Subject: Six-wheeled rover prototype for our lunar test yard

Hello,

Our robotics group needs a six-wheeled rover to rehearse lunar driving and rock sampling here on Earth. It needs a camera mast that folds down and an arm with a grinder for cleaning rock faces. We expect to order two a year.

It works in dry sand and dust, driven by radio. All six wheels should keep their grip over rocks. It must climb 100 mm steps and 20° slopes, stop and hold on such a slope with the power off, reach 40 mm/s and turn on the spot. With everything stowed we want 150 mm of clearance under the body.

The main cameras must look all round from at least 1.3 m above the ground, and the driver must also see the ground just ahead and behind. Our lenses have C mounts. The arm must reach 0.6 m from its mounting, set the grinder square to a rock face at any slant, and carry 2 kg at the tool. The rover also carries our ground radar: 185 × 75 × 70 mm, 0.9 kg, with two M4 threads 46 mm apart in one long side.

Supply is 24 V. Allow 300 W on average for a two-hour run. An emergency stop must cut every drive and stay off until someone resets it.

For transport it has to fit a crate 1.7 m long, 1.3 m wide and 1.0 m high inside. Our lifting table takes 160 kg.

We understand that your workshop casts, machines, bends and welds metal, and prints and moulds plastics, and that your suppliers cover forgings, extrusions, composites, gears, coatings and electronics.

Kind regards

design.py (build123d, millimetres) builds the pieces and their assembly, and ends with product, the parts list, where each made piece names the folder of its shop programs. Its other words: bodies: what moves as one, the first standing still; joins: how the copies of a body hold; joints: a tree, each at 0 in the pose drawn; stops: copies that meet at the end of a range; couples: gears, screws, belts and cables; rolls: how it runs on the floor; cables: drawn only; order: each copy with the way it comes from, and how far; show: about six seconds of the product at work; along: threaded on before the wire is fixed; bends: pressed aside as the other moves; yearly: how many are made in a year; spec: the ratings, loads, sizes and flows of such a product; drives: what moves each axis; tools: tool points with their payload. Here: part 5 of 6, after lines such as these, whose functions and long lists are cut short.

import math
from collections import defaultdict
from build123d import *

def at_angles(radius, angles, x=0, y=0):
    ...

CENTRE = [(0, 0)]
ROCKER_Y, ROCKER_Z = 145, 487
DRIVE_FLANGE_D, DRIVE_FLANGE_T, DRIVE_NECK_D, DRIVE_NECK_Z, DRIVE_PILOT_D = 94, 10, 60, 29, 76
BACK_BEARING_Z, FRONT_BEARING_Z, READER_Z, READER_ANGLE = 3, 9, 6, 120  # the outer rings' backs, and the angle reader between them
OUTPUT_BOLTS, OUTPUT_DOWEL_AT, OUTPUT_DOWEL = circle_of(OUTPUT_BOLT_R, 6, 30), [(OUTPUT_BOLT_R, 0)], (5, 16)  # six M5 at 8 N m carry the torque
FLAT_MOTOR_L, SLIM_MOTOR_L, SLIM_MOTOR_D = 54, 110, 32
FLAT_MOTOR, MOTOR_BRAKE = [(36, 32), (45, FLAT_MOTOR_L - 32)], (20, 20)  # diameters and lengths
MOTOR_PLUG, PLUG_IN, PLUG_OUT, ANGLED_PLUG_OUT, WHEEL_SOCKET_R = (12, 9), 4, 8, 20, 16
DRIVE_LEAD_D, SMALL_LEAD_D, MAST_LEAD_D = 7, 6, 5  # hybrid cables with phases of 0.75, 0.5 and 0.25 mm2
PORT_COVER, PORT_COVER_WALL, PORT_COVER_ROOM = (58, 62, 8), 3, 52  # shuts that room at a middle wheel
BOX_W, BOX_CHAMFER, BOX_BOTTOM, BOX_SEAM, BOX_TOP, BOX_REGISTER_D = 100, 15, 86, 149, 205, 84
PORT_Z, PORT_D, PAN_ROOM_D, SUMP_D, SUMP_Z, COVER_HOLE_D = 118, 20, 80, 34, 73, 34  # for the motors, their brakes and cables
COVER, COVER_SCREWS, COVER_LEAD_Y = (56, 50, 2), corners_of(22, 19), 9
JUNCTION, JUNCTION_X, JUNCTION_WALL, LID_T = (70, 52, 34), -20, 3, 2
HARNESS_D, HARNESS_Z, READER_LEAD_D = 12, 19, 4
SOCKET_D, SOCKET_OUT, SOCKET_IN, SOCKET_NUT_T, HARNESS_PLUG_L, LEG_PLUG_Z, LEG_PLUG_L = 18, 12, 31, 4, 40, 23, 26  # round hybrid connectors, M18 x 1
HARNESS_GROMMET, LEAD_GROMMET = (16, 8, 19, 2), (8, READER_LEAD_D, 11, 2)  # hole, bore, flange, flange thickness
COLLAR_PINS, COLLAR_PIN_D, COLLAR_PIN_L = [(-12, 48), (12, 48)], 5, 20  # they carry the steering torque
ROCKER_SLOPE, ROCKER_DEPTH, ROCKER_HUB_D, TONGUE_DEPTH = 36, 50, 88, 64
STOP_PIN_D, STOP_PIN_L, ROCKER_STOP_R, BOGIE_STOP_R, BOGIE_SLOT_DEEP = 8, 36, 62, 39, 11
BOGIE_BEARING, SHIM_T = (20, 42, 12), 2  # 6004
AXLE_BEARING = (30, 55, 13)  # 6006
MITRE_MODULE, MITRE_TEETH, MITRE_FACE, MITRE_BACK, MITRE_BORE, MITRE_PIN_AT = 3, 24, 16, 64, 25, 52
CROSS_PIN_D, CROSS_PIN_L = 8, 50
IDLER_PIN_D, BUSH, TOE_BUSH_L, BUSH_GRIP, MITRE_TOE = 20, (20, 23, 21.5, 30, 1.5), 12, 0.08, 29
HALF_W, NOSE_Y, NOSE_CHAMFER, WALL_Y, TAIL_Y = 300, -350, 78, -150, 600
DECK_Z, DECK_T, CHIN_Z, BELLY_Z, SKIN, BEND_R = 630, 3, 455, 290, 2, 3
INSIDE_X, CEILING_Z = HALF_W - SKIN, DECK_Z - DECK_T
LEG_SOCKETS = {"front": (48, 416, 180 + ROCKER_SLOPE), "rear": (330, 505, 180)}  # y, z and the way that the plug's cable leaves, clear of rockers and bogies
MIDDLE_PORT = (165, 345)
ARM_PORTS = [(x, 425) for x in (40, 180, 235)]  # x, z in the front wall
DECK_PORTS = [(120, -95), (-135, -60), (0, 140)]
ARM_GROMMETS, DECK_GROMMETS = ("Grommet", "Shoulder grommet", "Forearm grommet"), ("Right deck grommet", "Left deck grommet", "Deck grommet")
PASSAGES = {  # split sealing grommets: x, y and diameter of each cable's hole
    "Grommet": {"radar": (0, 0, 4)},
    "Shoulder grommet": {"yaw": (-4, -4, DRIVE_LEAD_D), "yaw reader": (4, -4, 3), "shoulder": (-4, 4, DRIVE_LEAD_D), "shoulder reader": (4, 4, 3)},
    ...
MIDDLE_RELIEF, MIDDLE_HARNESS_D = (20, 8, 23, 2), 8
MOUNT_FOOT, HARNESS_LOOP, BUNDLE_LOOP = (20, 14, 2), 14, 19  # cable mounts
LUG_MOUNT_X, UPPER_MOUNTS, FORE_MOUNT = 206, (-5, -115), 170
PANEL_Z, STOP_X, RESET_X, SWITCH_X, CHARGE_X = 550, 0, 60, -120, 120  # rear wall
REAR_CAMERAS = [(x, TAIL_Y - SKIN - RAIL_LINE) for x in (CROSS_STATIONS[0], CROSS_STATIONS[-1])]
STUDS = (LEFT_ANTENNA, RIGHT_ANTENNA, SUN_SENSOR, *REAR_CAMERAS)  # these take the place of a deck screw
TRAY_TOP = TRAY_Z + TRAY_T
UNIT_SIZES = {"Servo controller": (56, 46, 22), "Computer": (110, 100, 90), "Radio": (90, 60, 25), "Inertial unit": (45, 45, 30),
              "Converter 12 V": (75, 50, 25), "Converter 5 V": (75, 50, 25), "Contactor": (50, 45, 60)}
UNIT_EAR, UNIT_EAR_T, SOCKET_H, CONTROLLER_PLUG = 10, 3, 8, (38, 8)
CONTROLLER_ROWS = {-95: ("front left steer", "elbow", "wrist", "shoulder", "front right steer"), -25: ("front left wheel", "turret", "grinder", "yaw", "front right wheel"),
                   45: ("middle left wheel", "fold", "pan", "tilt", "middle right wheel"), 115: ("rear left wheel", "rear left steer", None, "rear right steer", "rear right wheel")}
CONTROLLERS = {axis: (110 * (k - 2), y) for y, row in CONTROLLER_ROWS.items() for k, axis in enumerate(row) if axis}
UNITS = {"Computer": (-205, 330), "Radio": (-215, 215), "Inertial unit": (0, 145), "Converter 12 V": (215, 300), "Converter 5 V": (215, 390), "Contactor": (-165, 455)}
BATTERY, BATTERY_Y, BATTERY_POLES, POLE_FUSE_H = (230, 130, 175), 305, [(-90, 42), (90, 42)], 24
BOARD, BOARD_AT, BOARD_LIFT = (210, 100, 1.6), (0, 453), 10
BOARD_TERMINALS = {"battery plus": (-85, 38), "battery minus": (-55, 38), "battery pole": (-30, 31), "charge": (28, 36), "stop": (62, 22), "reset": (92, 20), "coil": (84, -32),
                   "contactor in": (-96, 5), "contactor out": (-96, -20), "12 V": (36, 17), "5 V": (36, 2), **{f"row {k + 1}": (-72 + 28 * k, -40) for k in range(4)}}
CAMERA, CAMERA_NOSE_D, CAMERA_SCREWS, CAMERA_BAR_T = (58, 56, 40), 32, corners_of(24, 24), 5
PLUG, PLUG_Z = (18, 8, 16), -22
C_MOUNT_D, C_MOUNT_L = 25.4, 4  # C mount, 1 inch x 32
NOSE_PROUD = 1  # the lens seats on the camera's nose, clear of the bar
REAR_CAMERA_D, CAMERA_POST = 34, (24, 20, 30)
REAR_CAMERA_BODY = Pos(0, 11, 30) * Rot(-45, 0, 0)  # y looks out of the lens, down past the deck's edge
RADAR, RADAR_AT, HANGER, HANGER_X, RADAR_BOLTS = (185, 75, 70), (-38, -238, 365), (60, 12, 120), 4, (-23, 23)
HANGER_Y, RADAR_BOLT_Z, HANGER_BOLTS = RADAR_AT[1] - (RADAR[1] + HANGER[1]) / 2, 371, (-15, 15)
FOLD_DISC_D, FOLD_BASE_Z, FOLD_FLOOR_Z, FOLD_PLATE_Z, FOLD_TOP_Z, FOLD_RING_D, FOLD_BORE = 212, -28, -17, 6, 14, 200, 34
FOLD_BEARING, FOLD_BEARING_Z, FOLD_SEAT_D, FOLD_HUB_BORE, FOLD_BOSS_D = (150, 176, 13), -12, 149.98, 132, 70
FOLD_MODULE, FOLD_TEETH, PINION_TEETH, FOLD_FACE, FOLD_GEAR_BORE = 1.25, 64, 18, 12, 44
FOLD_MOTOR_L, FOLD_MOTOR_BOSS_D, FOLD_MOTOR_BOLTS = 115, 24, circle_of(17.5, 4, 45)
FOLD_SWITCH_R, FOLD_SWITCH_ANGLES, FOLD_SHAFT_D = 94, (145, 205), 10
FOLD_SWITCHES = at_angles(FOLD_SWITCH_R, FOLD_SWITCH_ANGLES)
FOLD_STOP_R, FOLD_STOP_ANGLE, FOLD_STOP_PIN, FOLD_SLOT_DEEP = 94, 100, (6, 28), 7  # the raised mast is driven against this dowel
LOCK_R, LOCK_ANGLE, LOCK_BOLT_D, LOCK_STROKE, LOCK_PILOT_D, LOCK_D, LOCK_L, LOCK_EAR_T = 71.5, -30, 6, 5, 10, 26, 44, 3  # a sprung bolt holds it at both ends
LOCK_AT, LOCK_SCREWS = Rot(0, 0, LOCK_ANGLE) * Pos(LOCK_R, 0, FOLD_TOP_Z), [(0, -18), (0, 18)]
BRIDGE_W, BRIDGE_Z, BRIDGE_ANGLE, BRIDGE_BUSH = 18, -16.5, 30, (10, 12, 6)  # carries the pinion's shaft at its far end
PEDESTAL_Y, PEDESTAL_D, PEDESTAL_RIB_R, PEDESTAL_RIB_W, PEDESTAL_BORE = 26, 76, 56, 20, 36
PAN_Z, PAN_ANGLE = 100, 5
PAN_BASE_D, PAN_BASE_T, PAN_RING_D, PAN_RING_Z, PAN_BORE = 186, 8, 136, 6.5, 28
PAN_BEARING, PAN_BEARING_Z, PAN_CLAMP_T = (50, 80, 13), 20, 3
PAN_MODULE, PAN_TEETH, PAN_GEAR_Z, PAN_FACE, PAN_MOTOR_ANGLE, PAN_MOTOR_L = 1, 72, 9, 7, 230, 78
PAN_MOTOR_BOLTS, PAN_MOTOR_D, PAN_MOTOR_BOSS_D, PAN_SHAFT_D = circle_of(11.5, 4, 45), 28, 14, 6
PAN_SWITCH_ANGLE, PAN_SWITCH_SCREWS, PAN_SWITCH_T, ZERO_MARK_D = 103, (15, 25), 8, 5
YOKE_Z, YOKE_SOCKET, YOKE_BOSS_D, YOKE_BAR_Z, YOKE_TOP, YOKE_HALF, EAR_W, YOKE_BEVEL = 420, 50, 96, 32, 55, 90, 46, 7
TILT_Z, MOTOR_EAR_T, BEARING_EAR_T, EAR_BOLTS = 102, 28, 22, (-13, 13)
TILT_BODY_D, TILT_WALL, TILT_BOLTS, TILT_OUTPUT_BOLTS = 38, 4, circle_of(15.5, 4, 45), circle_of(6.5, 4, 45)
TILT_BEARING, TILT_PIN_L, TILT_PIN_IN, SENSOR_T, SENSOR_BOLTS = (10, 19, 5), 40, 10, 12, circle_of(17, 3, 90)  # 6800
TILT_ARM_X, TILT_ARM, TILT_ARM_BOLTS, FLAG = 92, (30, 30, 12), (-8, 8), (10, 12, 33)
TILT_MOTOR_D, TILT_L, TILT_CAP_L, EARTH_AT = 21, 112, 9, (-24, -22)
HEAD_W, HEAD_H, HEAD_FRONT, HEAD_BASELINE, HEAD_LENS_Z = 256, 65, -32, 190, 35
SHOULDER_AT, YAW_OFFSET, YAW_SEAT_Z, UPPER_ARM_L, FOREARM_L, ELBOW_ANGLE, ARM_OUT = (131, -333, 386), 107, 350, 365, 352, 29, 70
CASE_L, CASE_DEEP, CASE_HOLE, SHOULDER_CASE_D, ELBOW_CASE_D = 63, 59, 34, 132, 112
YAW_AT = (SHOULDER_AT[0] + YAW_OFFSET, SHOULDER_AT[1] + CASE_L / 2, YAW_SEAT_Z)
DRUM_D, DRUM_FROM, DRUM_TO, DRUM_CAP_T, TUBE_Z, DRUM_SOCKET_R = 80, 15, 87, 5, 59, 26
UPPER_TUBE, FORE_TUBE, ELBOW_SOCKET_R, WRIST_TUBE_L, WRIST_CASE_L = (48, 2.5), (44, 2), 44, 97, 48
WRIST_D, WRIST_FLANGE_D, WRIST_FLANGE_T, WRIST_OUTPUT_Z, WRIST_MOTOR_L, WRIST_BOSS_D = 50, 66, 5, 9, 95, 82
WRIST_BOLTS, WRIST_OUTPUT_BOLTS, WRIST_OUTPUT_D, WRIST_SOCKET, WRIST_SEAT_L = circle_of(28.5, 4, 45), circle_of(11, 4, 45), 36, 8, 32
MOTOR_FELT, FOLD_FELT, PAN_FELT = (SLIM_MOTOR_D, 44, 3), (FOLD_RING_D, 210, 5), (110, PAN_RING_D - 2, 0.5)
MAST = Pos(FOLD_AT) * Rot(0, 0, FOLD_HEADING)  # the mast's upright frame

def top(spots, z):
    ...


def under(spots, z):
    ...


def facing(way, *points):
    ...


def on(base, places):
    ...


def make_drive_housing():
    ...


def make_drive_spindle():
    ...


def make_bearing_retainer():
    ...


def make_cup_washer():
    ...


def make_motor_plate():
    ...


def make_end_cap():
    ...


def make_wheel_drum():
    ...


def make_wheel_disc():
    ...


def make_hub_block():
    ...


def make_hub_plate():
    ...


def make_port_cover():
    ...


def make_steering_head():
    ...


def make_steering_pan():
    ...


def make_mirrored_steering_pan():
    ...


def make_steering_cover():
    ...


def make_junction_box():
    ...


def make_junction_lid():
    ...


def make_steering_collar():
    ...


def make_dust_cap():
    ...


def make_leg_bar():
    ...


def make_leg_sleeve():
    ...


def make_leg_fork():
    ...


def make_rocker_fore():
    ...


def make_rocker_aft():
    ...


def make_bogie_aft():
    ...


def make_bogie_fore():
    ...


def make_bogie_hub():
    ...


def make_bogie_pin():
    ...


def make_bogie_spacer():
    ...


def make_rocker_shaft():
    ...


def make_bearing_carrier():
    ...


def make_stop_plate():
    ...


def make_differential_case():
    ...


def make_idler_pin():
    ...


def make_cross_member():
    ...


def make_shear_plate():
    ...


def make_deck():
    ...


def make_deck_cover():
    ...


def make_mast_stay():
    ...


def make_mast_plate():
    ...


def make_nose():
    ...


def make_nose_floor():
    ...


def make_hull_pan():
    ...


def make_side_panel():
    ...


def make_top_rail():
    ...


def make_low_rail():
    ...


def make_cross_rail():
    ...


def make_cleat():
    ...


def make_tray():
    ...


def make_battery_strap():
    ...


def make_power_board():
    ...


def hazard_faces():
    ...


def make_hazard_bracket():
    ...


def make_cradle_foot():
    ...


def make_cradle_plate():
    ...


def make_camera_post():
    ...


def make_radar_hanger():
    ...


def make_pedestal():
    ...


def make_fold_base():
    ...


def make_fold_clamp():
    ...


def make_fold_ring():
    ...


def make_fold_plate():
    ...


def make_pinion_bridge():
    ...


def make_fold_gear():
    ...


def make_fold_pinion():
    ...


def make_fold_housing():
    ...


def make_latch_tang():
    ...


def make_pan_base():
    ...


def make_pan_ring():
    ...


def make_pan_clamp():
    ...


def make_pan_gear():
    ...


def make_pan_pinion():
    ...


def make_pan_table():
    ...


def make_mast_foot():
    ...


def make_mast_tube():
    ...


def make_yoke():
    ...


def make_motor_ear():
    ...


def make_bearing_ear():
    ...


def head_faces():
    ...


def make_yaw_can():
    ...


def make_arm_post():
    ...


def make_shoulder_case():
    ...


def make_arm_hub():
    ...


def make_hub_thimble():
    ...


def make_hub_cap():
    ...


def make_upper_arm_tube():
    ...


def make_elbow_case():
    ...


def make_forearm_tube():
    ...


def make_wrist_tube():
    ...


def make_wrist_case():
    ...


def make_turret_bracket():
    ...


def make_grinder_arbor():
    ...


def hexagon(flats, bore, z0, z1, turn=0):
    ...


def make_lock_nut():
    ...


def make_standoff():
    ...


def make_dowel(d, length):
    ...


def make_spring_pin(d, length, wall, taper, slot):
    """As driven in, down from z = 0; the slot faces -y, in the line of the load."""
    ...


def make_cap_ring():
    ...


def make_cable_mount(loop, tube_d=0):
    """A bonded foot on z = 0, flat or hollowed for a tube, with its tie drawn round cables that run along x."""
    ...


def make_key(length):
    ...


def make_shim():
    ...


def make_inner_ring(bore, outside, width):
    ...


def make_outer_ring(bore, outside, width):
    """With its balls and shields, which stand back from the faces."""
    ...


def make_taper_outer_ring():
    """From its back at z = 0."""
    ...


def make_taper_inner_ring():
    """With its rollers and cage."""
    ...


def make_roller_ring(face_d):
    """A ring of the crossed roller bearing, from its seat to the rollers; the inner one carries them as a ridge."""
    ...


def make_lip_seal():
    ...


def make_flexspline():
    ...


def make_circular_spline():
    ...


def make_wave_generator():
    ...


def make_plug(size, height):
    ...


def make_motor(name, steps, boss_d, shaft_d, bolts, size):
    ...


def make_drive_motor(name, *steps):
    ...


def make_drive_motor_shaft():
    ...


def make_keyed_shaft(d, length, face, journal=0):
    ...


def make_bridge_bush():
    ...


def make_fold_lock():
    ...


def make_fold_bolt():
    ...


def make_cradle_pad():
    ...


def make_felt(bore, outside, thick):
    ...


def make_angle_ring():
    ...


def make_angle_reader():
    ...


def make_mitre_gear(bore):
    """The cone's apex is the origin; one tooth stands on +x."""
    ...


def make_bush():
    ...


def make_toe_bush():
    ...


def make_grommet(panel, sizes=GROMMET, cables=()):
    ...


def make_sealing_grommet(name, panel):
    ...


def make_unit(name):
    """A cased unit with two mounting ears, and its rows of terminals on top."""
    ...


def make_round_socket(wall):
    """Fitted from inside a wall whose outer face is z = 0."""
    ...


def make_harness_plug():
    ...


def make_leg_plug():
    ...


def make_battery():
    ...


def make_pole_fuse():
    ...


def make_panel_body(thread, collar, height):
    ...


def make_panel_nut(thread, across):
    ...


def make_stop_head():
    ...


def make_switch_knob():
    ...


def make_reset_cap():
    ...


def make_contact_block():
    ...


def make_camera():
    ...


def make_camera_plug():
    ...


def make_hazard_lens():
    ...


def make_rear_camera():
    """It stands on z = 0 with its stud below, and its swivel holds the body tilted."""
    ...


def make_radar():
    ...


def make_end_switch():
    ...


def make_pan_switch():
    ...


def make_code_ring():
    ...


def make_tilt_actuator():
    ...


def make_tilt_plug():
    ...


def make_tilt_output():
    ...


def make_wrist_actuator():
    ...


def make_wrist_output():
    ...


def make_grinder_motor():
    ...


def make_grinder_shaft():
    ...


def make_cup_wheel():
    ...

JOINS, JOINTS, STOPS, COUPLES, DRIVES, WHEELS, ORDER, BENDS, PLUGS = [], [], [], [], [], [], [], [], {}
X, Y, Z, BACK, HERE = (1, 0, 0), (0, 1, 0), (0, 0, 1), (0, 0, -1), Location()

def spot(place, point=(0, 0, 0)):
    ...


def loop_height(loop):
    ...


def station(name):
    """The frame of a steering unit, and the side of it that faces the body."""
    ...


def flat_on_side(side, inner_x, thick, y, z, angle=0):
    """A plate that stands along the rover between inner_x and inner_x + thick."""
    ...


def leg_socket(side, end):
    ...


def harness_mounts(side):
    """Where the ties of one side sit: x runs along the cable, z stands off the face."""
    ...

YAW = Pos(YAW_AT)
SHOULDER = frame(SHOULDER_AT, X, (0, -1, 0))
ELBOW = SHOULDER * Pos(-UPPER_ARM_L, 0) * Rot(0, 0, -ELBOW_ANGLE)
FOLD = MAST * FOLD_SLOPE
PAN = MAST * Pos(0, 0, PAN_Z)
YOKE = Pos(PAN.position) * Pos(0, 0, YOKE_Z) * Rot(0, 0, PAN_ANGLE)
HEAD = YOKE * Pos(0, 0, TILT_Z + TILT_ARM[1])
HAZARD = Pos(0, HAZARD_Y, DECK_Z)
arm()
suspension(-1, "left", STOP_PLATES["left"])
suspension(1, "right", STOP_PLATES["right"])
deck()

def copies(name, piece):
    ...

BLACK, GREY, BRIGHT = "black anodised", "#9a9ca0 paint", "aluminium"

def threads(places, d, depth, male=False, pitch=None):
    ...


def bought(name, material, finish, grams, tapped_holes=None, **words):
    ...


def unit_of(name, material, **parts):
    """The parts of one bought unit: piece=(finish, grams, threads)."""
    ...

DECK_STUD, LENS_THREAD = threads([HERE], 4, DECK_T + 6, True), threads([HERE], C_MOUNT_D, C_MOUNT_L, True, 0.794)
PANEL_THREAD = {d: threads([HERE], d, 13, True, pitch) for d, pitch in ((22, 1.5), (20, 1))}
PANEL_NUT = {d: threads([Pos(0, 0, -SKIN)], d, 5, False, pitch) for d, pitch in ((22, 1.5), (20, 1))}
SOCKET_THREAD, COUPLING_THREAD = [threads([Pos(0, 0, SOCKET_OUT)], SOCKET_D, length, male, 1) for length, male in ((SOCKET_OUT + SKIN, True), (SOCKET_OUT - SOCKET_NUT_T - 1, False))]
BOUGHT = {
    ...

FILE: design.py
    **unit_of("servo actuator 38 mm with strain wave gear, 24 V 10 W, 5 N m, with encoder and power-off brake", "aluminium",
              Tilt_actuator=("stainless steel", 340, threads(top(TILT_BOLTS, 0), 3, 8)), Tilt_actuator_output=("steel", 30, threads(top(TILT_OUTPUT_BOLTS, TILT_WALL + TILT_ARM_X - YOKE_HALF), 3, 9))),
    **unit_of("servo actuator size 14 with strain wave gear, 24 V 20 W, 8 N m, with motor encoder, absolute output encoder and power-off brake", "aluminium",
              Wrist_actuator=("dark grey paint", 470), Wrist_actuator_output=("steel", 100, threads(top(WRIST_OUTPUT_BOLTS, WRIST_OUTPUT_Z), 4, 9))),
    **unit_of("brushless spindle motor 24 V 50 W, 1500 rpm, 0.3 N m, with power-off brake", "steel", Grinder_motor=("dark grey paint", 520), Grinder_motor_output=("steel", 25)),
    **unit_of("hollow-shaft absolute angle encoder 42 mm, 5 V", "brass", Tilt_sensor=("brass", 60), Tilt_sensor_rotor=("steel", 8)),
    "Junction terminal": bought("sealed round hybrid socket M18 x 1, 6 power and 30 signal pins, keyed, with pigtails, 48 V 8 A", "aluminium", "nickel", 22, SOCKET_THREAD),
    "Leg socket": bought("sealed round hybrid socket M18 x 1, 6 power and 30 signal pins, keyed, with a lead for each of two controllers, 48 V 8 A", "aluminium", "nickel", 22, SOCKET_THREAD),
    "Socket nut": bought("panel nut M18 x 1", "brass", "nickel", 5, threads([Pos(0, 0, SOCKET_NUT_T)], SOCKET_D, SOCKET_NUT_T, False, 1)),
    "Harness plug": bought("sealed round hybrid plug M18 x 1, 6 power and 30 signal pins, keyed, straight, for a 12 mm cable", "aluminium", "nickel", 24, COUPLING_THREAD),
    "Leg plug": bought("sealed round hybrid plug M18 x 1, 6 power and 30 signal pins, keyed, angled, for a 12 mm cable", "aluminium", "nickel", 28, COUPLING_THREAD),
    "Motor plug": bought("keyed latching hybrid plug, 3 power and 12 signal pins, 8 A, outlet at end or side", "pa6", "black plastic", 3),
    "Wheel plug": bought("keyed latching hybrid plug, 3 power and 12 signal pins, 8 A, long, outlet at the side", "pa6", "black plastic", 4),
    "Tilt plug": bought("keyed latching hybrid plug with round hood, 3 power and 12 signal pins, 3 A", "pa6", "black plastic", 5),
    "Controller plug": bought("keyed latching plug for motor, brake and sensors, 8 A", "pa6", "green plastic", 5),
    "Angle ring": bought("magnetic code ring 35 x 40 x 5.5 on a steel carrier", "steel", "dark grey steel", 12),
    "Angle reader": bought("magnetic absolute read head M5, 5 V", "stainless steel", "stainless steel", 5, threads([HERE], 5, 9, True)),
    "End switch": bought("inductive proximity sensor M8 x 1 with lock nut, 24 V, 2 mm on all metals", "stainless steel", "nickel", 12, threads([Pos(0, 0, 12)], 8, 12, True, 1)),
    "Pan switch": bought("magnetic absolute read head 5 V, 17 bits, for an axial code ring", "pa6", "black plastic", 6),
    "Pan code ring": bought("axial magnetic code ring 138 x 154 x 2.5 on a steel carrier", "steel", "dark grey steel", 55),
    "Cup wheel": bought("diamond cup wheel 45 x 16, bore 8", "steel", "dark grey steel", 60),
    "Camera": bought("machine vision camera, C mount, 12 V 3 W", "aluminium", "#2e2620 paint", 190, threads(top(CAMERA_SCREWS, -CAMERA_BAR_T), 3, 7) + threads(top(CENTRE, NOSE_PROUD), C_MOUNT_D, C_MOUNT_L + 2, False, 0.794)),
    "Camera plug": bought("keyed camera plug, 6 pins, power and data", "pa6", "#f0a818 plastic", 3),
    "Hazard lens": bought("C-mount lens 3.5 mm, wide angle", "aluminium", BLACK, 120, LENS_THREAD),
    "Mast lens": bought("C-mount lens 8 mm", "aluminium", BLACK, 90, LENS_THREAD),
    "Rear camera": bought("wide-angle bullet camera 34 mm, at least 90 degrees of view upright, with swivel and M4 stud, 12 V 2 W", "aluminium", BLACK, 110, threads([Pos(0, 0, -CAMERA_POST[2])], 4, DECK_T + 6, True)),
    "Radar": bought("ground radar antenna unit, 12 V 5 W", "abs", "#3a3028 plastic", 900,
                    threads(facing((0, -1, 0), *[(HANGER_X + x - RADAR_AT[0], -RADAR[1] / 2, RADAR_BOLT_Z - RADAR_AT[2]) for x in RADAR_BOLTS]), 4, 10)),
    "Left antenna": bought("rod antenna 2.4 GHz with knuckle and M4 stud, 170 mm", "abs", "#d8d2c4 plastic", 35, DECK_STUD),
    "Right antenna": bought("rod antenna 900 MHz with knuckle and M4 stud, 180 mm", "abs", "#d8d2c4 plastic", 35, DECK_STUD),
    "Sun sensor": bought("digital sun sensor with M4 stud, 5 V", "aluminium", "#c8bc9c paint", 180, DECK_STUD),
    "Battery": bought("lithium iron phosphate battery 24 V 30 Ah with protection board, thermistor and two handles", "abs", "blue plastic", 7200, threads(top(BATTERY_POLES, BATTERY[2] + SOCKET_H), 6, 12)),
    "Pole fuse": bought("battery terminal fuse 40 A, 58 V, M6, with cover", "pa6", "red plastic", 30, threads([HERE], 6, 9, True)),
    "Servo controller": bought("brushless servo controller 24 V 5 A, 15 A peak, CAN, with brake output", "aluminium", "dark grey paint", 80),
    "Computer": bought("fanless control computer 12 V 25 W, with CAN and camera ports", "aluminium", BLACK, 1100),
    "Radio": bought("two-band radio modem 12 V 6 W", "aluminium", "dark grey paint", 160),
    "Inertial unit": bought("inertial measuring unit 5 V 1 W", "aluminium", "red paint", 70),
    "Converter 12 V": bought("DC converter 24 V to 12 V, 8 A", "aluminium", BRIGHT, 190),
    "Converter 5 V": bought("DC converter 24 V to 5 V, 5 A", "aluminium", BRIGHT, 170),
    "Contactor": bought("DC contactor 50 A, coil 24 V 3 W, with mirror contact", "pa6", "black plastic", 210),
    **unit_of("mushroom emergency stop switch for a 22.3 mm hole, 2 NC contacts, 24 V 3 A", "pa6", Stop_button_body=("black plastic", 14, PANEL_THREAD[22]), Stop_button_head=("red plastic", 14),
              Stop_button_nut=("grey plastic", 4, PANEL_NUT[22]), Stop_button_contacts=("grey plastic", 28)),
    **unit_of("flush push button for a 22.3 mm hole, 1 NO contact, 24 V 3 A", "pa6", Reset_button_body=("black plastic", 14, PANEL_THREAD[22]), Reset_button_cap=("blue plastic", 2),
              Reset_button_nut=("grey plastic", 4, PANEL_NUT[22]), Reset_button_contacts=("grey plastic", 18)),
    **unit_of("battery main switch 22 mm, 48 V DC 40 A", "pa6", Main_switch_body=("black plastic", 14, PANEL_THREAD[22]), Main_switch_knob=("red plastic", 10),
              Main_switch_nut=("grey plastic", 4, PANEL_NUT[22]), Main_switch_contacts=("black plastic", 60)),
    **unit_of("charging socket 20 mm, 2 pins, keyed, 10 A", "zinc alloy", Charge_socket_body=("nickel", 19, PANEL_THREAD[20]), Charge_socket_nut=("nickel", 3, PANEL_NUT[20])),
}


# Supply rails
#   24 V battery, 30 A: 40 A fuse on its pole - main switch - power board, 30 A fuse.
#   Charging, 29.2 V 5 A: socket - blocking diode - 7.5 A fuse - the battery's side of the main switch, so the rover charges switched off and the socket's pins are dead.
#   24 V drives, 4 rows of 10 A: power board - contactor - power board - the rows of servo controllers. Without this rail the brakes close and the fold lock stays shut.
#   Stop loop, 2 A: both contacts of the stop button - a relay that the charger opens - a self-holding relay - the contactor's coil.
#     Only the reset button closes it again, and only through the contactor's mirror contact, so a welded contactor shows.
#   12 V, 8 A converter: computer and radio; the computer feeds the six cameras, radar and sun sensor over their data cables.
#   5 V, 5 A converter: inertial unit.
# Every motor has its own controller, named after its axis in CONTROLLERS; one hybrid cable with a keyed plug at each end carries phases, brake, Hall sensors and encoder.
#   The controllers hold each motor to its drive's peak torque: wheels and steering to 3.4 A, yaw, shoulder and elbow to 0.9 A,
#     wrist and turret to 2.7 A, the grinder to 6 A, fold to 2.2 A, pan to 1 A and tilt to 1.3 A.
#   A corner's two leads meet in its socket in the side panel, run in one harness to the junction box, and part again there.
#     In the harness' plugs each motor has 3 power and 12 signal pins, and the steering's angle reader 6.
# Angle readers, tilt sensor, pan read head, fold lock and fold end switches go to their axis' controller; the CAN bus runs from the computer along each row with its supply, and on from row to row.
CABLES = []
PALE, DARK, WHITE, RED = "#cdbf9f cloth", "black rubber", "white rubber", "red rubber"
DECK_ABOVE = DECK_Z + 4


def rounded(corners, radius):
    """A route through corners (body, point), each bent as widely as its neighbours leave room for: (body, point, direction)."""
    points = [Vector(point) for _, point in corners]
    legs = [b - a for a, b in zip(points, points[1:])]
    turns = [0] + [math.tan(math.radians(a.get_angle(b)) / 2) for a, b in zip(legs, legs[1:])] + [0]
    route = [(corners[0][0], points[0], legs[0].normalized())]
    for k in range(1, len(legs)):
        before, after = legs[k - 1].normalized(), legs[k].normalized()
        reach = turns[k] * min(radius, *(0.98 * legs[j].length / (turns[j] + turns[j + 1] + 1e-9) for j in (k - 1, k)))
        if turns[k] > 0.02:
            sag = reach / turns[k] * (math.hypot(1, turns[k]) - 1)
            middle = (corners[k][0], points[k] + (after - before).normalized() * sag, (before + after).normalized())
            route += [(corners[k][0], points[k] - before * reach, before), middle, (corners[k][0], points[k] + after * reach, after)]
        else:
            route.append((corners[k][0], points[k], after))
    return route + [(corners[-1][0], points[-1], legs[-1].normalized())]


def cable(d, finish, *runs):
    """Each run is a body and the corners that lie on it."""
    route = rounded([(body, point) for body, *points in runs for point in points], 8 * d)
    CABLES.append({"d": d, "finish": finish, "through": [[body, [round(v, 1) for v in point], [round(v, 3) for v in direction]] for body, point, direction in route]})


def beside(offset, *runs):
    """The runs of a cable that starts at an offset from a bundle's middle, and keeps its place in it."""
    corners, offset, shifted_runs = [(body, Vector(point)) for body, *points in runs for point in points], Vector(offset), []
    ways = [(b - a).normalized() for (_, a), (_, b) in zip(corners, corners[1:])]
    for (body, point), before, after in zip(corners, ways[:1] + ways, ways + ways[-1:]):
        offset -= before * (offset.dot(before + after) / before.dot(before + after))
        shifted_runs.append((body, tuple(point + offset)))
    return shifted_runs


def spots(place, *points):
    return [spot(place, point) for point in points]


def socket(unit, row=-1, x=0, rise=30):
    """From a unit's terminals, or from the plug in a controller's front row, straight up."""
    (at_x, at_y), (_, width, height) = (UNITS[unit], UNIT_SIZES[unit]) if unit in UNITS else (CONTROLLERS[unit], UNIT_SIZES["Servo controller"])
    plug = PLUG_OUT * (unit in CONTROLLERS and row < 0)
    return [(at_x + x, at_y + row * width / 4, TRAY_TOP + height + SOCKET_H + z) for z in (plug, rise)]


def into_plug(joint, lead, side=(0, 0), height=PLUG_OUT):
    """The last two corners of a motor's lead: into its plug's end, or into one of its sides."""
    x, y = side
    return spots(PLUGS[joint], *[(x * (MOTOR_PLUG[0] / 2 + r), y * (MOTOR_PLUG[1] / 2 + r), height - 4 if x or y else height + r) for r in (lead, 0)])


def into_reader(seat, lead):
    return spots(seat, *[(DRIVE_FLANGE_D / 2 + 4 + r, 0, READER_Z) for r in (lead, 0)])


def terminal(name, rise=40):
    """From one of the power board's terminals straight up."""
    x, y = BOARD_TERMINALS[name]
    return [(BOARD_AT[0] + x, BOARD_AT[1] + y, TRAY_TOP + BOARD_LIFT + BOARD[2] + z) for z in (0, rise)]


def jumper(d, finish, start, end, *between):
    cable(d, finish, ("body", *start, *between, *end[::-1]))


def supply():
    pole = lambda k, *heights: [(BATTERY_POLES[k][0], BATTERY_Y + BATTERY_POLES[k][1], TRAY_TOP + BATTERY[2] + SOCKET_H + z) for z in heights]
    panel = lambda x, depth, reach, z=0: [(x, TAIL_Y - depth - y, PANEL_Z + z) for y in (0, reach)]
    jumper(6, RED, pole(0, POLE_FUSE_H, 78), panel(SWITCH_X - 7, 47, 60, 11))
    jumper(6, RED, panel(SWITCH_X, 47, 56, -11), terminal("battery plus", 160))
    jumper(6, RED, panel(SWITCH_X + 7, 47, 50, 11), terminal("battery pole", 200))
    jumper(6, DARK, pole(1, 0, 50), terminal("battery minus", 130), (40, 420, 533))
    jumper(5, DARK, panel(CHARGE_X, 13, 85), terminal("charge", 130))
    jumper(5, DARK, panel(STOP_X, 47, 75), terminal("stop", 130))
    jumper(4, DARK, panel(RESET_X, 47, 80), terminal("reset", 110))
    jumper(6, RED, terminal("contactor in", 86), socket("Contactor", -1, 12, 30))
    jumper(6, RED, terminal("contactor out", 110), socket("Contactor", -1, -10, 54))
    jumper(5, DARK, terminal("coil", 124), socket("Contactor", 1, 0, 68))
    jumper(5, DARK, terminal("12 V", 45), socket("Converter 12 V", 1, -22, 26), (160, 440, 358))
    jumper(5, DARK, terminal("5 V", 34), socket("Converter 5 V", 1, 0, 20), (150, 440, 346))
    jumper(5, DARK, socket("Converter 12 V", -1, -28, 74), socket("Computer", -1, 40, 30), (150, 200, 407), (-175, 200, 407), (-175, 265, 428))
    jumper(4, DARK, socket("Converter 12 V", -1, -16, 60), socket("Radio", -1, 25, 60), (170, 185, 393))
    jumper(3, DARK, socket("Converter 5 V", -1, 25, 42), socket("Inertial unit", 1, 8, 40), (225, 192, 378))
    jumper(4, WHITE, socket("Computer", -1, -42, 20), socket("Radio", 1, -30, 85))
    jumper(3, WHITE, socket("Computer", -1, 28, 18), socket("Inertial unit", 1, -8, 40), (-187, 255, 416), (-150, 212, 378))
    jumper(4, WHITE, socket("Computer", -1, -30, 30), socket("rear left wheel", 1, -14, 60), (-234, 215, 428))
    for a, b in (("rear right wheel", "middle right wheel"), ("middle left wheel", "front left wheel"), ("front right wheel", "front right steer")):
        jumper(3, WHITE, socket(a, 1, -14, 24), socket(b, 1, -14, 24))
    for k, (y, row) in enumerate(CONTROLLER_ROWS.items()):
        axes, lane, height = [axis for axis in row if axis], 282 - 8 * k, 390 - 7 * k
        jumper(6, RED, terminal(f"row {k + 1}", height - TRAY_TOP + 18), socket(axes[-1], 1, 16, height - 330), (lane, 413, height + 30), (lane, 200, height), (lane, y + 45, height))
        for a, b in zip(axes, axes[1:]):
            jumper(6, RED, socket(a, 1, 4, 22), socket(b, 1, -4, 22))


def junction_leads(name):
    """The three pigtails inside a steering unit; gives the harness' last corners."""
    (box, hand), body = station(name), f"{name} steer"
    at = lambda *points: spots(box, *[(x, hand * y, z) for x, y, z in points])
    axis_y, top_z = BOX_W / 2 + HARNESS_Z, PORT_Z + JUNCTION[1] / 2 + HARNESS_PLUG_L
    pigtail = lambda x, z, to: at((JUNCTION_X + x, axis_y - 10, PORT_Z + z), (JUNCTION_X + x, to, PORT_Z + z))
    cable(DRIVE_LEAD_D, DARK, (body, *pigtail(4, -1.5, 32), *into_plug(body, 7, (0, hand))))
    cable(DRIVE_LEAD_D, DARK, (body, *pigtail(-4, 0, 24), *at((-34, -6, 119), (-14, -31, 118), (18, -31, 116)), *into_plug(f"{name} wheel", 9, (hand, 0), ANGLED_PLUG_OUT)))
    lead_z = PORT_Z + COVER_LEAD_Y
    cable(READER_LEAD_D, DARK, (body, *into_reader(box * Pos(0, 0, BOX_TOP) * Rot(0, 0, READER_ANGLE * hand), 12)[::-1], *at((-52, 50, 200), (-58, 22, 180), (-70, 0, 150), (-70, 0, lead_z), (-29, 0, lead_z)),
                                *pigtail(0, 7, 30)[::-1]))
    return [at((JUNCTION_X, axis_y, top_z + z))[0] for z in (40, 0)]


def leg_harnesses(side, hand):
    rocker, bogie, mounts = f"{hand} rocker", f"{hand} bogie", harness_mounts(side)
    at = lambda *points: [(side * x, y, z) for x, y, z in points]
    tie = lambda arm, before, after: spots(mounts[arm], *[(x, 0, loop_height(HARNESS_LOOP)) for x in (-before, after)])
    from_plug = lambda end, lead: spots(leg_socket(side, end), *[(LEG_PLUG_L + r, 0, LEG_PLUG_Z) for r in (0, lead)])
    from_socket = lambda end, z, lead: [(side * (HALF_W - SOCKET_IN - r), LEG_SOCKETS[end][0], LEG_SOCKETS[end][1] + z) for r in (0, lead)]
    on_rocker = lambda *points: [(side * x, *spot(flat_on_side(1, 0, 0, ROCKER_Y, ROCKER_Z, ROCKER_SLOPE), (-reach, lift, 0))[1:]) for x, reach, lift in points]
    jumper(DRIVE_LEAD_D, DARK, from_socket("front", 4, 40), socket(f"front {hand} steer", -1, 0, 50), *at((228, -36, 404)))
    jumper(DRIVE_LEAD_D, DARK, from_socket("front", -4, 30), socket(f"front {hand} wheel", -1, 0, 45))
    jumper(DRIVE_LEAD_D, DARK, from_socket("rear", 4, 130), socket(f"rear {hand} steer", -1, 0, 105), *at((139, 262, 435)))
    jumper(DRIVE_LEAD_D, DARK, from_socket("rear", -4, 116), socket(f"rear {hand} wheel", -1, 0, 105), *at((153, 266, 435)))

    knot = on_rocker((321, 215, -30), (316, 262, 48), (401, 280, 48), (401, 298, -48), (312, 316, -48))  # wound round the rocker, with slack for its swing
    behind_elbow = [(312, -130, 210), (245, -180, 168), (325, -270, 215), (325, -390, 238)]  # sags behind the stowed elbow, and passes it under the leg
    sag = behind_elbow if side < 0 else [(310, -196, 330), (292, -228, 262), (292, -345, 250), (306, -395, 252)]
    cable(HARNESS_D, PALE, ("body", *from_plug("front", 20)), (rocker, *knot, *at(*sag), *tie("Leg bar", 20, 44), *at((234, -502, 252), (234, -596, 250))),
          (f"front {hand} steer", *junction_leads(f"front {hand}")))
    cable(HARNESS_D, PALE, ("body", *from_plug("rear", 9)), (rocker, *at((323, 235, 535)), *tie("Rocker aft", 105, 36), *at((316, 388, 422), (332, 452, 393))),  # a loop each for rocker, bogie and steering
          (bogie, *tie("Bogie aft", 59, 18), *at((324, 559, 381), (310, 563, 245))), (f"rear {hand} steer", *junction_leads(f"rear {hand}")))
    cable(MIDDLE_HARNESS_D, PALE, ("body", *socket(f"middle {hand} wheel", -1, 0, 42), *at((170, 80, 372), (170, MIDDLE_PORT[0], 358), (250, *MIDDLE_PORT), (HALF_W + 5, *MIDDLE_PORT), (340, *MIDDLE_PORT))),
          (rocker, *at((335, 215, 262), (322, 310, 160))), (bogie, *at((345, 362, 205)), *tie("Bogie fore", 62, 30), *at((335, 190, 135)), *into_plug(f"middle {hand} wheel", 72)))

def through_front_wall(name, port, start, lane):
    """From inside to a grommet in the front wall; lane is the y at which it turns toward the wall."""
    x, z, _ = PASSAGES[ARM_GROMMETS[port]][name]
    port_x, port_z = ARM_PORTS[port]
    return [*start, *[(port_x + x, y, port_z + z) for y in (lane, WALL_Y + 5, WALL_Y - 3, WALL_Y - 27)]]


def arm_cables():
    yaw_x, _, _ = YAW_AT
    cable(DRIVE_LEAD_D, DARK, ("body", *through_front_wall("yaw", 1, socket("yaw", -1, 0, 45), -116), (185, -200, 270), (yaw_x, -215, 256), *into_plug("yaw", 30)))
    cable(3, DARK, ("body", *through_front_wall("yaw reader", 1, socket("yaw", -1, 12, 40), -112), (196, -228, 400), *into_reader(YAW * Rot(0, 0, READER_ANGLE), 18)))
    cable(DRIVE_LEAD_D, DARK, ("body", *through_front_wall("shoulder", 1, socket("shoulder", -1, -8, 107), -106), (190, -264, 434), (275, -270, 424), (285, -340, 402)),
          ("shoulder", (238, -380, 418), (206, -312, 420), (193, -274, 422), *into_plug("shoulder", 38)))
    cable(3, DARK, ("body", *through_front_wall("shoulder reader", 1, socket("shoulder", -1, 12, 120), -112), (198, -260, 447), (290, -260, 430), (297, -346, 394)),
          ("shoulder", (215, -385, 434), (150, -345, 448), *into_reader(SHOULDER * Rot(0, 0, READER_ANGLE), 18)))
    cable(4, DARK, ("body", *through_front_wall("radar", 0, [*socket("Computer", -1, 14, 44), (-170, 222, 418), (40, 80, 412)], -60),
                    (20, -172, RADAR_AT[2]), (20, RADAR_AT[1] + RADAR[1] / 2, RADAR_AT[2])))
    height = loop_height(BUNDLE_LOOP)
    lug_y, upper_y, (port_x, port_z) = SHOULDER_AT[1] - height, SHOULDER_AT[1] - TUBE_Z + UPPER_TUBE[0] / 2 + height, ARM_PORTS[2]
    to_elbow = (("body", (port_x, WALL_Y + 30, port_z), (port_x, WALL_Y - 28, port_z), (291, -204, 442), (282, -290, 442)),  # wound round yaw and elbow against their way out, and looped under the shoulder
                ("shoulder", (258, lug_y, 442), (LUG_MOUNT_X, lug_y, 442), (LUG_MOUNT_X, lug_y, 368), (185, -359, 298), (80, upper_y, 298)),
                ("upper arm", (45, upper_y, SHOULDER_AT[2]), (UPPER_MOUNTS[1] - 35, upper_y, SHOULDER_AT[2])))
    round_elbow = ("forearm", (-185, -352, 438), (-262, -352, 442), (-290, -322, 437), (-290, -252, 431), (-225, -246, 432))  # inboard of the rising leg
    along_forearm = ("forearm", (-170, -256, 385), *spots(ELBOW, *[(FORE_MOUNT + x, 0, -(CASE_L + FORE_TUBE[0]) / 2 - height) for x in (-50, 50)]))
    ends = {"elbow": ([round_elbow], [("forearm", (-185, -236, 420), *into_plug("elbow", 40))]),
            "wrist": ([round_elbow, along_forearm], [("forearm", (40, -268, 228), *into_plug("wrist", 45, (-1, 0)))]),
            "turret": ([round_elbow, along_forearm], [("forearm", (60, -262, 245), (85, -215, 250)), ("wrist", (100, -170, 262), *into_plug("turret", 40, (-1, 0)))]),
            "grinder": ([round_elbow, along_forearm], [("forearm", (66, -262, 255), (92, -215, 260)), ("wrist", (108, -165, 274), (85, -90, 278)), ("turret", *into_plug("grinder", 30, (0, -1)))]),
            "elbow reader": ([], [("forearm", (-172, -352, 370), (-165, -342, 325), (-186, -340, 325), (-178, -340, 420), (-205, -338, 449), *into_reader(ELBOW * Rot(0, 0, READER_ANGLE), 12))])}
    for name, (x, z, d) in PASSAGES["Forearm grommet"].items():
        axis, (shared, own) = name.split()[0], ends[name]
        start = socket(axis, -1, -12 * (name != axis), port_z + z + 14 * (z > 0) - 330)
        cable(d, PALE if name == axis else DARK, ("body", *start, (port_x + x, WALL_Y + 62, port_z + z)), *beside((x, 0, z), *to_elbow, *shared), *own)


def through_deck(name, port, start, rise=26):
    (at_x, at_y), (x, y, _) = DECK_PORTS[port], PASSAGES[DECK_GROMMETS[port]][name]
    return ("body", *start, *[(at_x + x, at_y + y, z) for z in (585, CEILING_Z - 3, DECK_Z + 3, DECK_Z + rise)])


def deck_cables():
    from_computer = lambda k: [*socket("Computer", 1, -42 + 8 * k, 140 + 5 * k), (-235 + 8 * k, 215, 570 + 3 * k)]
    hazard = [spots(face, (0, CAMERA[1] / 2 + 2, PLUG_Z - PLUG[2] / 2), (0, CAMERA[1] / 2 + 6, PLUG_Z - 45)) for face in on(HAZARD, hazard_faces())]
    cable(3, WHITE, through_deck("left hazard", 1, from_computer(0)), ("body", (-135, -150, DECK_ABOVE), (-125, -250, DECK_ABOVE), *hazard[0][::-1]))
    cable(3, WHITE, through_deck("right hazard", 0, from_computer(1)), ("body", (135, -170, DECK_ABOVE), (125, -250, DECK_ABOVE), *hazard[1][::-1]))
    for k, (name, (x, y)) in enumerate(zip(("left rear", "right rear"), REAR_CAMERAS)):  # beside the hatch, and over the other cables
        camera = Pos(x, y, DECK_Z + CAMERA_POST[2]) * REAR_CAMERA_BODY
        cable(3, WHITE, through_deck(name, 2, from_computer(2 + k)), ("body", (0.65 * x, 85, DECK_ABOVE + 4), (x, 170, DECK_ABOVE + 8), (x, 500, DECK_ABOVE + 8), *spots(camera, (0, -60, 0), (0, -25, 0))))
    starts = ([*socket("Radio", 1, 0, 100), (-215, 250, 440), (-215, 250, 545), (-90, 160, 562)], [*socket("Radio", 1, 20, 100), (-195, 244, 440), (-195, 244, 540), (-90, 172, 554)], [*socket("Computer", 1, 34, 150), (-145, 215, 550), (-60, 185, 552)])
    for name, (x, y), reach, start in zip(("Left antenna", "Right antenna", "Sun sensor"), STUDS, (9, 9, 22), starts):
        inward = -math.copysign(1, x)
        cable(3, WHITE, through_deck(name, 2, start), ("body", (x / 4, 160 + y / 40, DECK_ABOVE), (0.65 * x, 190 + y / 40, DECK_ABOVE), (x + inward * 60, y, DECK_ABOVE), (x + inward * reach, y, DECK_ABOVE + 2)))
    from_fold = lambda x: socket("fold", -1, x, 70)
    cable(SMALL_LEAD_D, WHITE, through_deck("fold", 0, from_fold(-12), 30), ("body", (175, -40, 690), (150, 0, 770)), ("fold", *into_plug("fold", 50)))
    cable(3, WHITE, through_deck("fold lock", 0, from_fold(0)), ("body", (185, -70, 680), (175, -110, 770)), ("fold", *spots(FOLD * LOCK_AT, (0, 0, LOCK_L + 40), (0, 0, LOCK_L))))
    switches = [spots(place, (0, 0, 30), (0, 0, 34), (0, 0, 46)) for place in on(FOLD, under(FOLD_SWITCHES, FOLD_FLOOR_Z + 1))]
    cable(2.5, DARK, through_deck("raised", 0, from_fold(10)), ("body", (110, -270, DECK_ABOVE), (45, -322, DECK_ABOVE + 8), *switches[0][::-1]))
    cable(2.5, DARK, through_deck("folded", 0, from_fold(16)), ("body", (102, -250, DECK_ABOVE), (60, -285, DECK_ABOVE + 4), *switches[1][::-1]))
    round_ring = [(*at, 20) for at in at_angles(PAN_RING_D / 2 + 4, [PAN_SWITCH_ANGLE - 5]) + at_angles(PAN_RING_D / 2 + 7, range(PAN_SWITCH_ANGLE - 20, -10, -25))]
    cable(3, DARK, through_deck("pan sensor", 1, socket("pan", -1, 14, 70)), ("body", (-165, -20, 690), (-120, -40, 790)), ("fold", *spots(PAN, (105, -60, 20), *round_ring[::-1])))


def mast_cables():
    """Up through pedestal, fold, pan and tube."""
    from_computer = lambda k: [*socket("Computer", 1, 10 + 8 * k, 135), (-170 + 8 * k, 215, 560), (-60 + 8 * k, -60, 560)]
    from_controller = lambda axis, x: [*socket(axis, -1, x, 70), (CONTROLLERS[axis][0] / 2 + x, -90, 545)]
    pedestal = lambda x: ("body", *spots(MAST, (x, PEDESTAL_Y, -200), (x, PEDESTAL_Y, -18)))
    cable(MAST_LEAD_D, DARK, ("body", *from_controller("pan", 0)), pedestal(-11), ("fold", spot(MAST, (-11, -27, 19)), *into_plug("pan", 8, (-1, 0))))
    camera = lambda side: [spot(HEAD, (side * 40, 40, -20)), spot(HEAD, (side * HEAD_BASELINE / 2, 45, 45)), *spots(HEAD * head_faces()[side > 0], (0, CAMERA[1] / 2 + 2, PLUG_Z - 40), (0, CAMERA[1] / 2 + 2, PLUG_Z - PLUG[2] / 2))]
    tails = {"tilt": (DARK, from_controller("tilt", 0), [("pan", *spots(YOKE, (3, -4, 71), (51, -4, 71)), *into_plug("tilt", 16, height=TILT_CAP_L))]),
             "tilt sensor": (DARK, from_controller("tilt", 12), [("pan", *spots(YOKE, (6, 2, 66), (35, 10, TILT_Z - 12), (YOKE_HALF - BEARING_EAR_T - SENSOR_T, 10, TILT_Z - 12)))]),
             "left camera": (PALE, from_computer(0), [("pan", spot(YOKE, (-5, 0, 68))), ("head", *camera(-1))]),
             "right camera": (PALE, from_computer(1), [("pan", spot(YOKE, (0, 5, 68))), ("head", *camera(1))])}
    for name, (x, y, d) in PASSAGES["Yoke grommet"].items():
        finish, start, runs = tails[name]
        bundle = beside(Vector(spot(YOKE, (x, y, 0))) - YOKE.position, ("pan", *spots(YOKE, (0, 0, YOKE_TOP), (0, 0, 0)), *spots(PAN, (12, 12, 250), (0, 0, 80))),
                        ("fold", *spots(MAST, (0, 0, PAN_Z), (2, -2, 60), (2, -18, 14))), ("body", *pedestal(2)[:0:-1]))
        cable(d, finish, ("body", *start), *bundle[::-1], *runs)
    lug = YOKE * Pos(-TILT_ARM_X - TILT_ARM[2] / 2, 0, TILT_Z - TILT_ARM[0] / 2 - 1.6)  # bonds the head to the mast, with slack for the whole tilt
    cable(3, DARK, ("head", *spots(lug, (0, -2.8, 0), (0, -50, -2))), ("pan", *spots(YOKE, (-75, -52, 62), (EARTH_AT[0] - 25, EARTH_AT[1] - 6, YOKE_TOP + 2), (EARTH_AT[0] - 2.8, EARTH_AT[1], YOKE_TOP + 1.6))))


supply()
leg_harnesses(-1, "left")
leg_harnesses(1, "right")
arm_cables()
deck_cables()
mast_cables()

if __name__ == "__main__":
    assembly = Compound(children=[
        *copies("Hull pan", make_hull_pan()),  # Hull pan
        *copies("Low rail", make_low_rail()),  # Low rail
        *copies("Tray", make_tray()),  # Tray
        *copies("Servo controller", make_unit("Servo controller")),  # Servo controller
        *copies("Controller plug", make_plug(CONTROLLER_PLUG, PLUG_OUT)),  # Controller plug
        *copies("Computer", make_unit("Computer")),  # Computer
        *copies("Radio", make_unit("Radio")),  # Radio
        *copies("Inertial unit", make_unit("Inertial unit")),  # Inertial unit
        *copies("Converter 12 V", make_unit("Converter 12 V")),  # Converter 12 V
        *copies("Converter 5 V", make_unit("Converter 5 V")),  # Converter 5 V
        *copies("Contactor", make_unit("Contactor")),  # Contactor
        *copies("Cleat", make_cleat()),  # Cleat
        *copies("Standoff", make_standoff()),  # Standoff
        *copies("Power board", make_power_board()),  # Power board
        *copies("Battery", make_battery()),  # Battery
        *copies("Pole fuse", make_pole_fuse()),  # Pole fuse
        *copies("Battery strap", make_battery_strap()),  # Battery strap
        *copies("Cross rail", make_cross_rail()),  # Cross rail
        *copies("Grommet", make_sealing_grommet("Grommet", SKIN)),  # Grommet
        *copies("Shoulder grommet", make_sealing_grommet("Shoulder grommet", SKIN)),  # Shoulder grommet
        *copies("Forearm grommet", make_sealing_grommet("Forearm grommet", SKIN)),  # Forearm grommet
        *copies("Stop button body", make_panel_body(22, 29.5, 11)),  # Stop button body
        *copies("Stop button head", make_stop_head()),  # Stop button head
        *copies("Stop button nut", make_panel_nut(22, 27)),  # Stop button nut
        *copies("Stop button contacts", make_contact_block()),  # Stop button contacts
        *copies("Reset button body", make_panel_body(22, 29.5, 11)),  # Reset button body
        *copies("Reset button cap", make_reset_cap()),  # Reset button cap
        *copies("Reset button nut", make_panel_nut(22, 27)),  # Reset button nut
        *copies("Reset button contacts", make_contact_block()),  # Reset button contacts
        *copies("Main switch body", make_panel_body(22, 29.5, 11)),  # Main switch body
        *copies("Main switch knob", make_switch_knob()),  # Main switch knob
        *copies("Main switch nut", make_panel_nut(22, 27)),  # Main switch nut
        *copies("Main switch contacts", make_contact_block()),  # Main switch contacts
        *copies("Charge socket body", make_panel_body(20, 24, 8)),  # Charge socket body
        *copies("Charge socket nut", make_panel_nut(20, 23)),  # Charge socket nut
        *copies("Differential case", make_differential_case()),  # Differential case
        *copies("Idler gear", make_mitre_gear(BUSH[1])),  # Idler gear
        *copies("Flanged bush", make_bush()),  # Flanged bush
        *copies("Toe bush", make_toe_bush()),  # Toe bush
        *copies("Idler pin", make_idler_pin()),  # Idler pin
        *copies("Side gear", make_mitre_gear(MITRE_BORE)),  # Side gear
        *copies("Bearing carrier", make_bearing_carrier()),  # Bearing carrier
        *copies("Axle bearing outer ring", make_outer_ring(*AXLE_BEARING)),  # Axle bearing outer ring
        *copies("Axle bearing inner ring", make_inner_ring(*AXLE_BEARING)),  # Axle bearing inner ring
        *copies("Cross member", make_cross_member()),  # Cross member
        *copies("Shear plate", make_shear_plate()),  # Shear plate
        *copies("Side panel", make_side_panel()),  # Side panel
        *copies("Stop plate", make_stop_plate()),  # Stop plate
        *copies("Middle relief", make_grommet(SKIN, MIDDLE_RELIEF)),  # Middle relief
        *copies("Leg socket", make_round_socket(SKIN)),  # Leg socket
        *copies("Socket nut", hexagon(22, SOCKET_D, 0, SOCKET_NUT_T)),  # Socket nut
        *copies("Leg plug", make_leg_plug()),  # Leg plug
        *copies("Top rail", make_top_rail()),  # Top rail
        *copies("Rocker shaft", make_rocker_shaft()),  # Rocker shaft
        *copies("Rocker key", make_key(50)),  # Rocker key
        *copies("Cross pin", make_spring_pin(CROSS_PIN_D, CROSS_PIN_L, 1.5, 1.8, 0.96)),  # Cross pin
        *copies("Nose floor", make_nose_floor()),  # Nose floor
        *copies("Mast stay", make_mast_stay()),  # Mast stay
        *copies("Radar hanger", make_radar_hanger()),  # Radar hanger
        *copies("Radar", make_radar()),  # Radar
        *copies("Nose", make_nose()),  # Nose
        *copies("Yaw can", make_yaw_can()),  # Yaw can
        *copies("Motor felt", make_felt(*MOTOR_FELT)),  # Motor felt
        *copies("Arm post", make_arm_post()),  # Arm post
        *copies("Arm drive housing", make_drive_housing()),  # Arm drive housing
        *copies("Drive bearing outer ring", make_taper_outer_ring()),  # Drive bearing outer ring
        *copies("Drive bearing inner ring", make_taper_inner_ring()),  # Drive bearing inner ring
        *copies("Drive spindle", make_drive_spindle()),  # Drive spindle
        *copies("Drive dowel", make_dowel(*OUTPUT_DOWEL)),  # Drive dowel
        *copies("Bearing retainer", make_bearing_retainer()),  # Bearing retainer
        *copies("Angle ring", make_angle_ring()),  # Angle ring
        *copies("Lip seal", make_lip_seal()),  # Lip seal
        *copies("Angle reader", make_angle_reader()),  # Angle reader
        *copies("Flexspline", make_flexspline()),  # Flexspline
        *copies("Cup washer", make_cup_washer()),  # Cup washer
        *copies("Circular spline", make_circular_spline()),  # Circular spline
        *copies("Motor plate", make_motor_plate()),  # Motor plate
        *copies("Arm motor", make_drive_motor("Arm motor", (SLIM_MOTOR_D, SLIM_MOTOR_L))),  # Arm motor
        *copies("Arm motor shaft", make_drive_motor_shaft()),  # Arm motor shaft
        *copies("Wave generator", make_wave_generator()),  # Wave generator
        *copies("Motor plug", make_plug(MOTOR_PLUG, PLUG_OUT)),  # Motor plug
        *copies("Shoulder case", make_shoulder_case()),  # Shoulder case
        *copies("Lug mount", make_cable_mount(BUNDLE_LOOP)),  # Lug mount
        *copies("End cap", make_end_cap()),  # End cap
        *copies("Upper arm tube", make_upper_arm_tube()),  # Upper arm tube
        *copies("Arm hub", make_arm_hub()),  # Arm hub
        *copies("Upper mount", make_cable_mount(BUNDLE_LOOP, UPPER_TUBE[0])),  # Upper mount
        *copies("Forearm tube", make_forearm_tube()),  # Forearm tube
        *copies("Elbow case", make_elbow_case()),  # Elbow case
        *copies("Wrist tube", make_wrist_tube()),  # Wrist tube
        *copies("Wrist case", make_wrist_case()),  # Wrist case
        *copies("Forearm mount", make_cable_mount(BUNDLE_LOOP, FORE_TUBE[0])),  # Forearm mount
        *copies("Wrist actuator", make_wrist_actuator()),  # Wrist actuator
        *copies("Wrist actuator output", make_wrist_output()),  # Wrist actuator output
        *copies("Turret bracket", make_turret_bracket()),  # Turret bracket
        *copies("Grinder motor", make_grinder_motor()),  # Grinder motor
        *copies("Grinder motor output", make_grinder_shaft()),  # Grinder motor output
        *copies("Grinder arbor", make_grinder_arbor()),  # Grinder arbor
        *copies("Cup wheel", make_cup_wheel()),  # Cup wheel
        *copies("Hub thimble", make_hub_thimble()),  # Hub thimble
        *copies("Hub cap", make_hub_cap()),  # Hub cap
        *copies("Rocker aft", make_rocker_aft()),  # Rocker aft
        *copies("Stop pin", make_dowel(STOP_PIN_D, STOP_PIN_L)),  # Stop pin
        *copies("Rocker fore", make_rocker_fore()),  # Rocker fore
        *copies("Bogie pin", make_bogie_pin()),  # Bogie pin
        *copies("Shim ring", make_shim()),  # Shim ring
        *copies("Bogie hub", make_bogie_hub()),  # Bogie hub
        *copies("Bogie bearing outer ring", make_outer_ring(*BOGIE_BEARING)),  # Bogie bearing outer ring
        *copies("Bogie bearing inner ring", make_inner_ring(*BOGIE_BEARING)),  # Bogie bearing inner ring
        *copies("Bogie spacer", make_bogie_spacer()),  # Bogie spacer
        *copies("Bogie aft", make_bogie_aft()),  # Bogie aft
        *copies("Bogie fore", make_bogie_fore()),  # Bogie fore
        *copies("Hub plate", make_hub_plate()),  # Hub plate
        *copies("Hub block", make_hub_block()),  # Hub block
        *copies("Drive housing", make_drive_housing()),  # Drive housing
        *copies("Wheel motor", make_drive_motor("Wheel motor", *FLAT_MOTOR, MOTOR_BRAKE)),  # Wheel motor
        *copies("Wheel motor shaft", make_drive_motor_shaft()),  # Wheel motor shaft
        *copies("Wheel plug", make_plug(MOTOR_PLUG, ANGLED_PLUG_OUT)),  # Wheel plug
        *copies("Wheel drum", make_wheel_drum()),  # Wheel drum
        *copies("Wheel disc", make_wheel_disc()),  # Wheel disc
        *copies("Port cover", make_port_cover()),  # Port cover
        *copies("Harness mount", make_cable_mount(HARNESS_LOOP)),  # Harness mount
        *copies("Collar pin", make_spring_pin(COLLAR_PIN_D, COLLAR_PIN_L, 1, 1, 0.6)),  # Collar pin
        *copies("Steering collar", make_steering_collar()),  # Steering collar
        *copies("Steering head", make_steering_head()),  # Steering head
        *copies("Flat motor", make_drive_motor("Flat motor", *FLAT_MOTOR, MOTOR_BRAKE)),  # Flat motor
        *copies("Flat motor shaft", make_drive_motor_shaft()),  # Flat motor shaft
        *copies("Steering pan", make_steering_pan()),  # Steering pan
        *copies("Steering cover", make_steering_cover()),  # Steering cover
        *copies("Junction box", make_junction_box()),  # Junction box
        *copies("Junction lid", make_junction_lid()),  # Junction lid
        *copies("Junction terminal", make_round_socket(JUNCTION_WALL)),  # Junction terminal
        *copies("Harness plug", make_harness_plug()),  # Harness plug
        *copies("Harness grommet", make_grommet(PORT_COVER_WALL, HARNESS_GROMMET)),  # Harness grommet
        *copies("Lead grommet", make_grommet(COVER[2], LEAD_GROMMET)),  # Lead grommet
        *copies("Cap ring", make_cap_ring()),  # Cap ring
        *copies("Dust cap", make_dust_cap()),  # Dust cap
        *copies("Leg bar", make_leg_bar()),  # Leg bar
        *copies("Leg sleeve", make_leg_sleeve()),  # Leg sleeve
        *copies("Leg fork", make_leg_fork()),  # Leg fork
        *copies("Mirrored steering pan", make_mirrored_steering_pan()),  # Mirrored steering pan
        *copies("Lock nut", make_lock_nut()),  # Lock nut
        *copies("Deck", make_deck()),  # Deck
        *copies("Mast plate", make_mast_plate()),  # Mast plate
        *copies("Deck grommet", make_sealing_grommet("Deck grommet", DECK_T)),  # Deck grommet
        *copies("Right deck grommet", make_sealing_grommet("Right deck grommet", DECK_T)),  # Right deck grommet
        *copies("Left deck grommet", make_sealing_grommet("Left deck grommet", DECK_T)),  # Left deck grommet
        *copies("Deck cover", make_deck_cover()),  # Deck cover
        *copies("Hazard bracket", make_hazard_bracket()),  # Hazard bracket
        *copies("Camera", make_camera()),  # Camera
        *copies("Camera plug", make_camera_plug()),  # Camera plug
        *copies("Hazard lens", make_hazard_lens()),  # Hazard lens
        *copies("Cradle foot", make_cradle_foot()),  # Cradle foot
        *copies("Cradle plate", make_cradle_plate()),  # Cradle plate
        *copies("Cradle pad", make_cradle_pad()),  # Cradle pad
        *copies("Camera post", make_camera_post()),  # Camera post
        *copies("Rear camera", make_rear_camera()),  # Rear camera
        *copies("Pedestal", make_pedestal()),  # Pedestal
        *copies("Fold base", make_fold_base()),  # Fold base
        *copies("Fold felt", make_felt(*FOLD_FELT)),  # Fold felt
        *copies("End switch", make_end_switch()),  # End switch
        *copies("Fold gear", make_fold_gear()),  # Fold gear
        *copies("Fold ring", make_fold_ring()),  # Fold ring
        *copies("Fold stop pin", make_dowel(*FOLD_STOP_PIN)),  # Fold stop pin
        *copies("Fold bearing outer ring", make_outer_ring(*FOLD_BEARING)),  # Fold bearing outer ring
        *copies("Fold bearing inner ring", make_inner_ring(*FOLD_BEARING)),  # Fold bearing inner ring
        *copies("Fold clamp", make_fold_clamp()),  # Fold clamp
        *copies("Fold plate", make_fold_plate()),  # Fold plate
        *copies("Fold motor", make_motor("Fold motor", [(42, 55), (40, FOLD_MOTOR_L - 55)], FOLD_MOTOR_BOSS_D, FOLD_SHAFT_D, FOLD_MOTOR_BOLTS, 4)),  # Fold motor
        *copies("Fold motor shaft", make_keyed_shaft(FOLD_SHAFT_D, FOLD_TOP_Z - FOLD_BEARING_Z - 2, FOLD_FACE, BRIDGE_BUSH[2])),  # Fold motor shaft
        *copies("Fold pinion", make_fold_pinion()),  # Fold pinion
        *copies("Pinion bridge", make_pinion_bridge()),  # Pinion bridge
        *copies("Bridge bush", make_bridge_bush()),  # Bridge bush
        *copies("Fold lock", make_fold_lock()),  # Fold lock
        *copies("Fold lock bolt", make_fold_bolt()),  # Fold lock bolt
        *copies("Pan base", make_pan_base()),  # Pan base
        *copies("Pan motor", make_motor("Pan motor", [(PAN_MOTOR_D, PAN_MOTOR_L)], PAN_MOTOR_BOSS_D, PAN_SHAFT_D, PAN_MOTOR_BOLTS, 3)),  # Pan motor
        *copies("Pan motor shaft", make_keyed_shaft(PAN_SHAFT_D, PAN_GEAR_Z + PAN_FACE, PAN_FACE)),  # Pan motor shaft
        *copies("Pan pinion", make_pan_pinion()),  # Pan pinion
        *copies("Latch tang", make_latch_tang()),  # Latch tang
        *copies("Fold housing", make_fold_housing()),  # Fold housing
        *copies("Pan ring", make_pan_ring()),  # Pan ring
        *copies("Pan felt", make_felt(*PAN_FELT)),  # Pan felt
        *copies("Pan bearing outer ring", make_roller_ring(PAN_BEARING[1])),  # Pan bearing outer ring
        *copies("Pan bearing inner ring", make_roller_ring(PAN_BEARING[0])),  # Pan bearing inner ring
        *copies("Pan clamp", make_pan_clamp()),  # Pan clamp
        *copies("Pan switch", make_pan_switch()),  # Pan switch
        *copies("Pan table", make_pan_table()),  # Pan table
        *copies("Pan code ring", make_code_ring()),  # Pan code ring
        *copies("Pan gear", make_pan_gear()),  # Pan gear
        *copies("Mast foot", make_mast_foot()),  # Mast foot
        *copies("Mast tube", make_mast_tube()),  # Mast tube
        *copies("Yoke", make_yoke()),  # Yoke
        *copies("Yoke grommet", make_sealing_grommet("Yoke grommet", YOKE_TOP - YOKE_SOCKET)),  # Yoke grommet
        *copies("Motor ear", make_motor_ear()),  # Motor ear
        *copies("Tilt actuator", make_tilt_actuator()),  # Tilt actuator
        *copies("Tilt actuator output", make_tilt_output()),  # Tilt actuator output
        *copies("Tilt plug", make_tilt_plug()),  # Tilt plug
        *copies("Bearing ear", make_bearing_ear()),  # Bearing ear
        *copies("Tilt bearing outer ring", make_outer_ring(*TILT_BEARING)),  # Tilt bearing outer ring
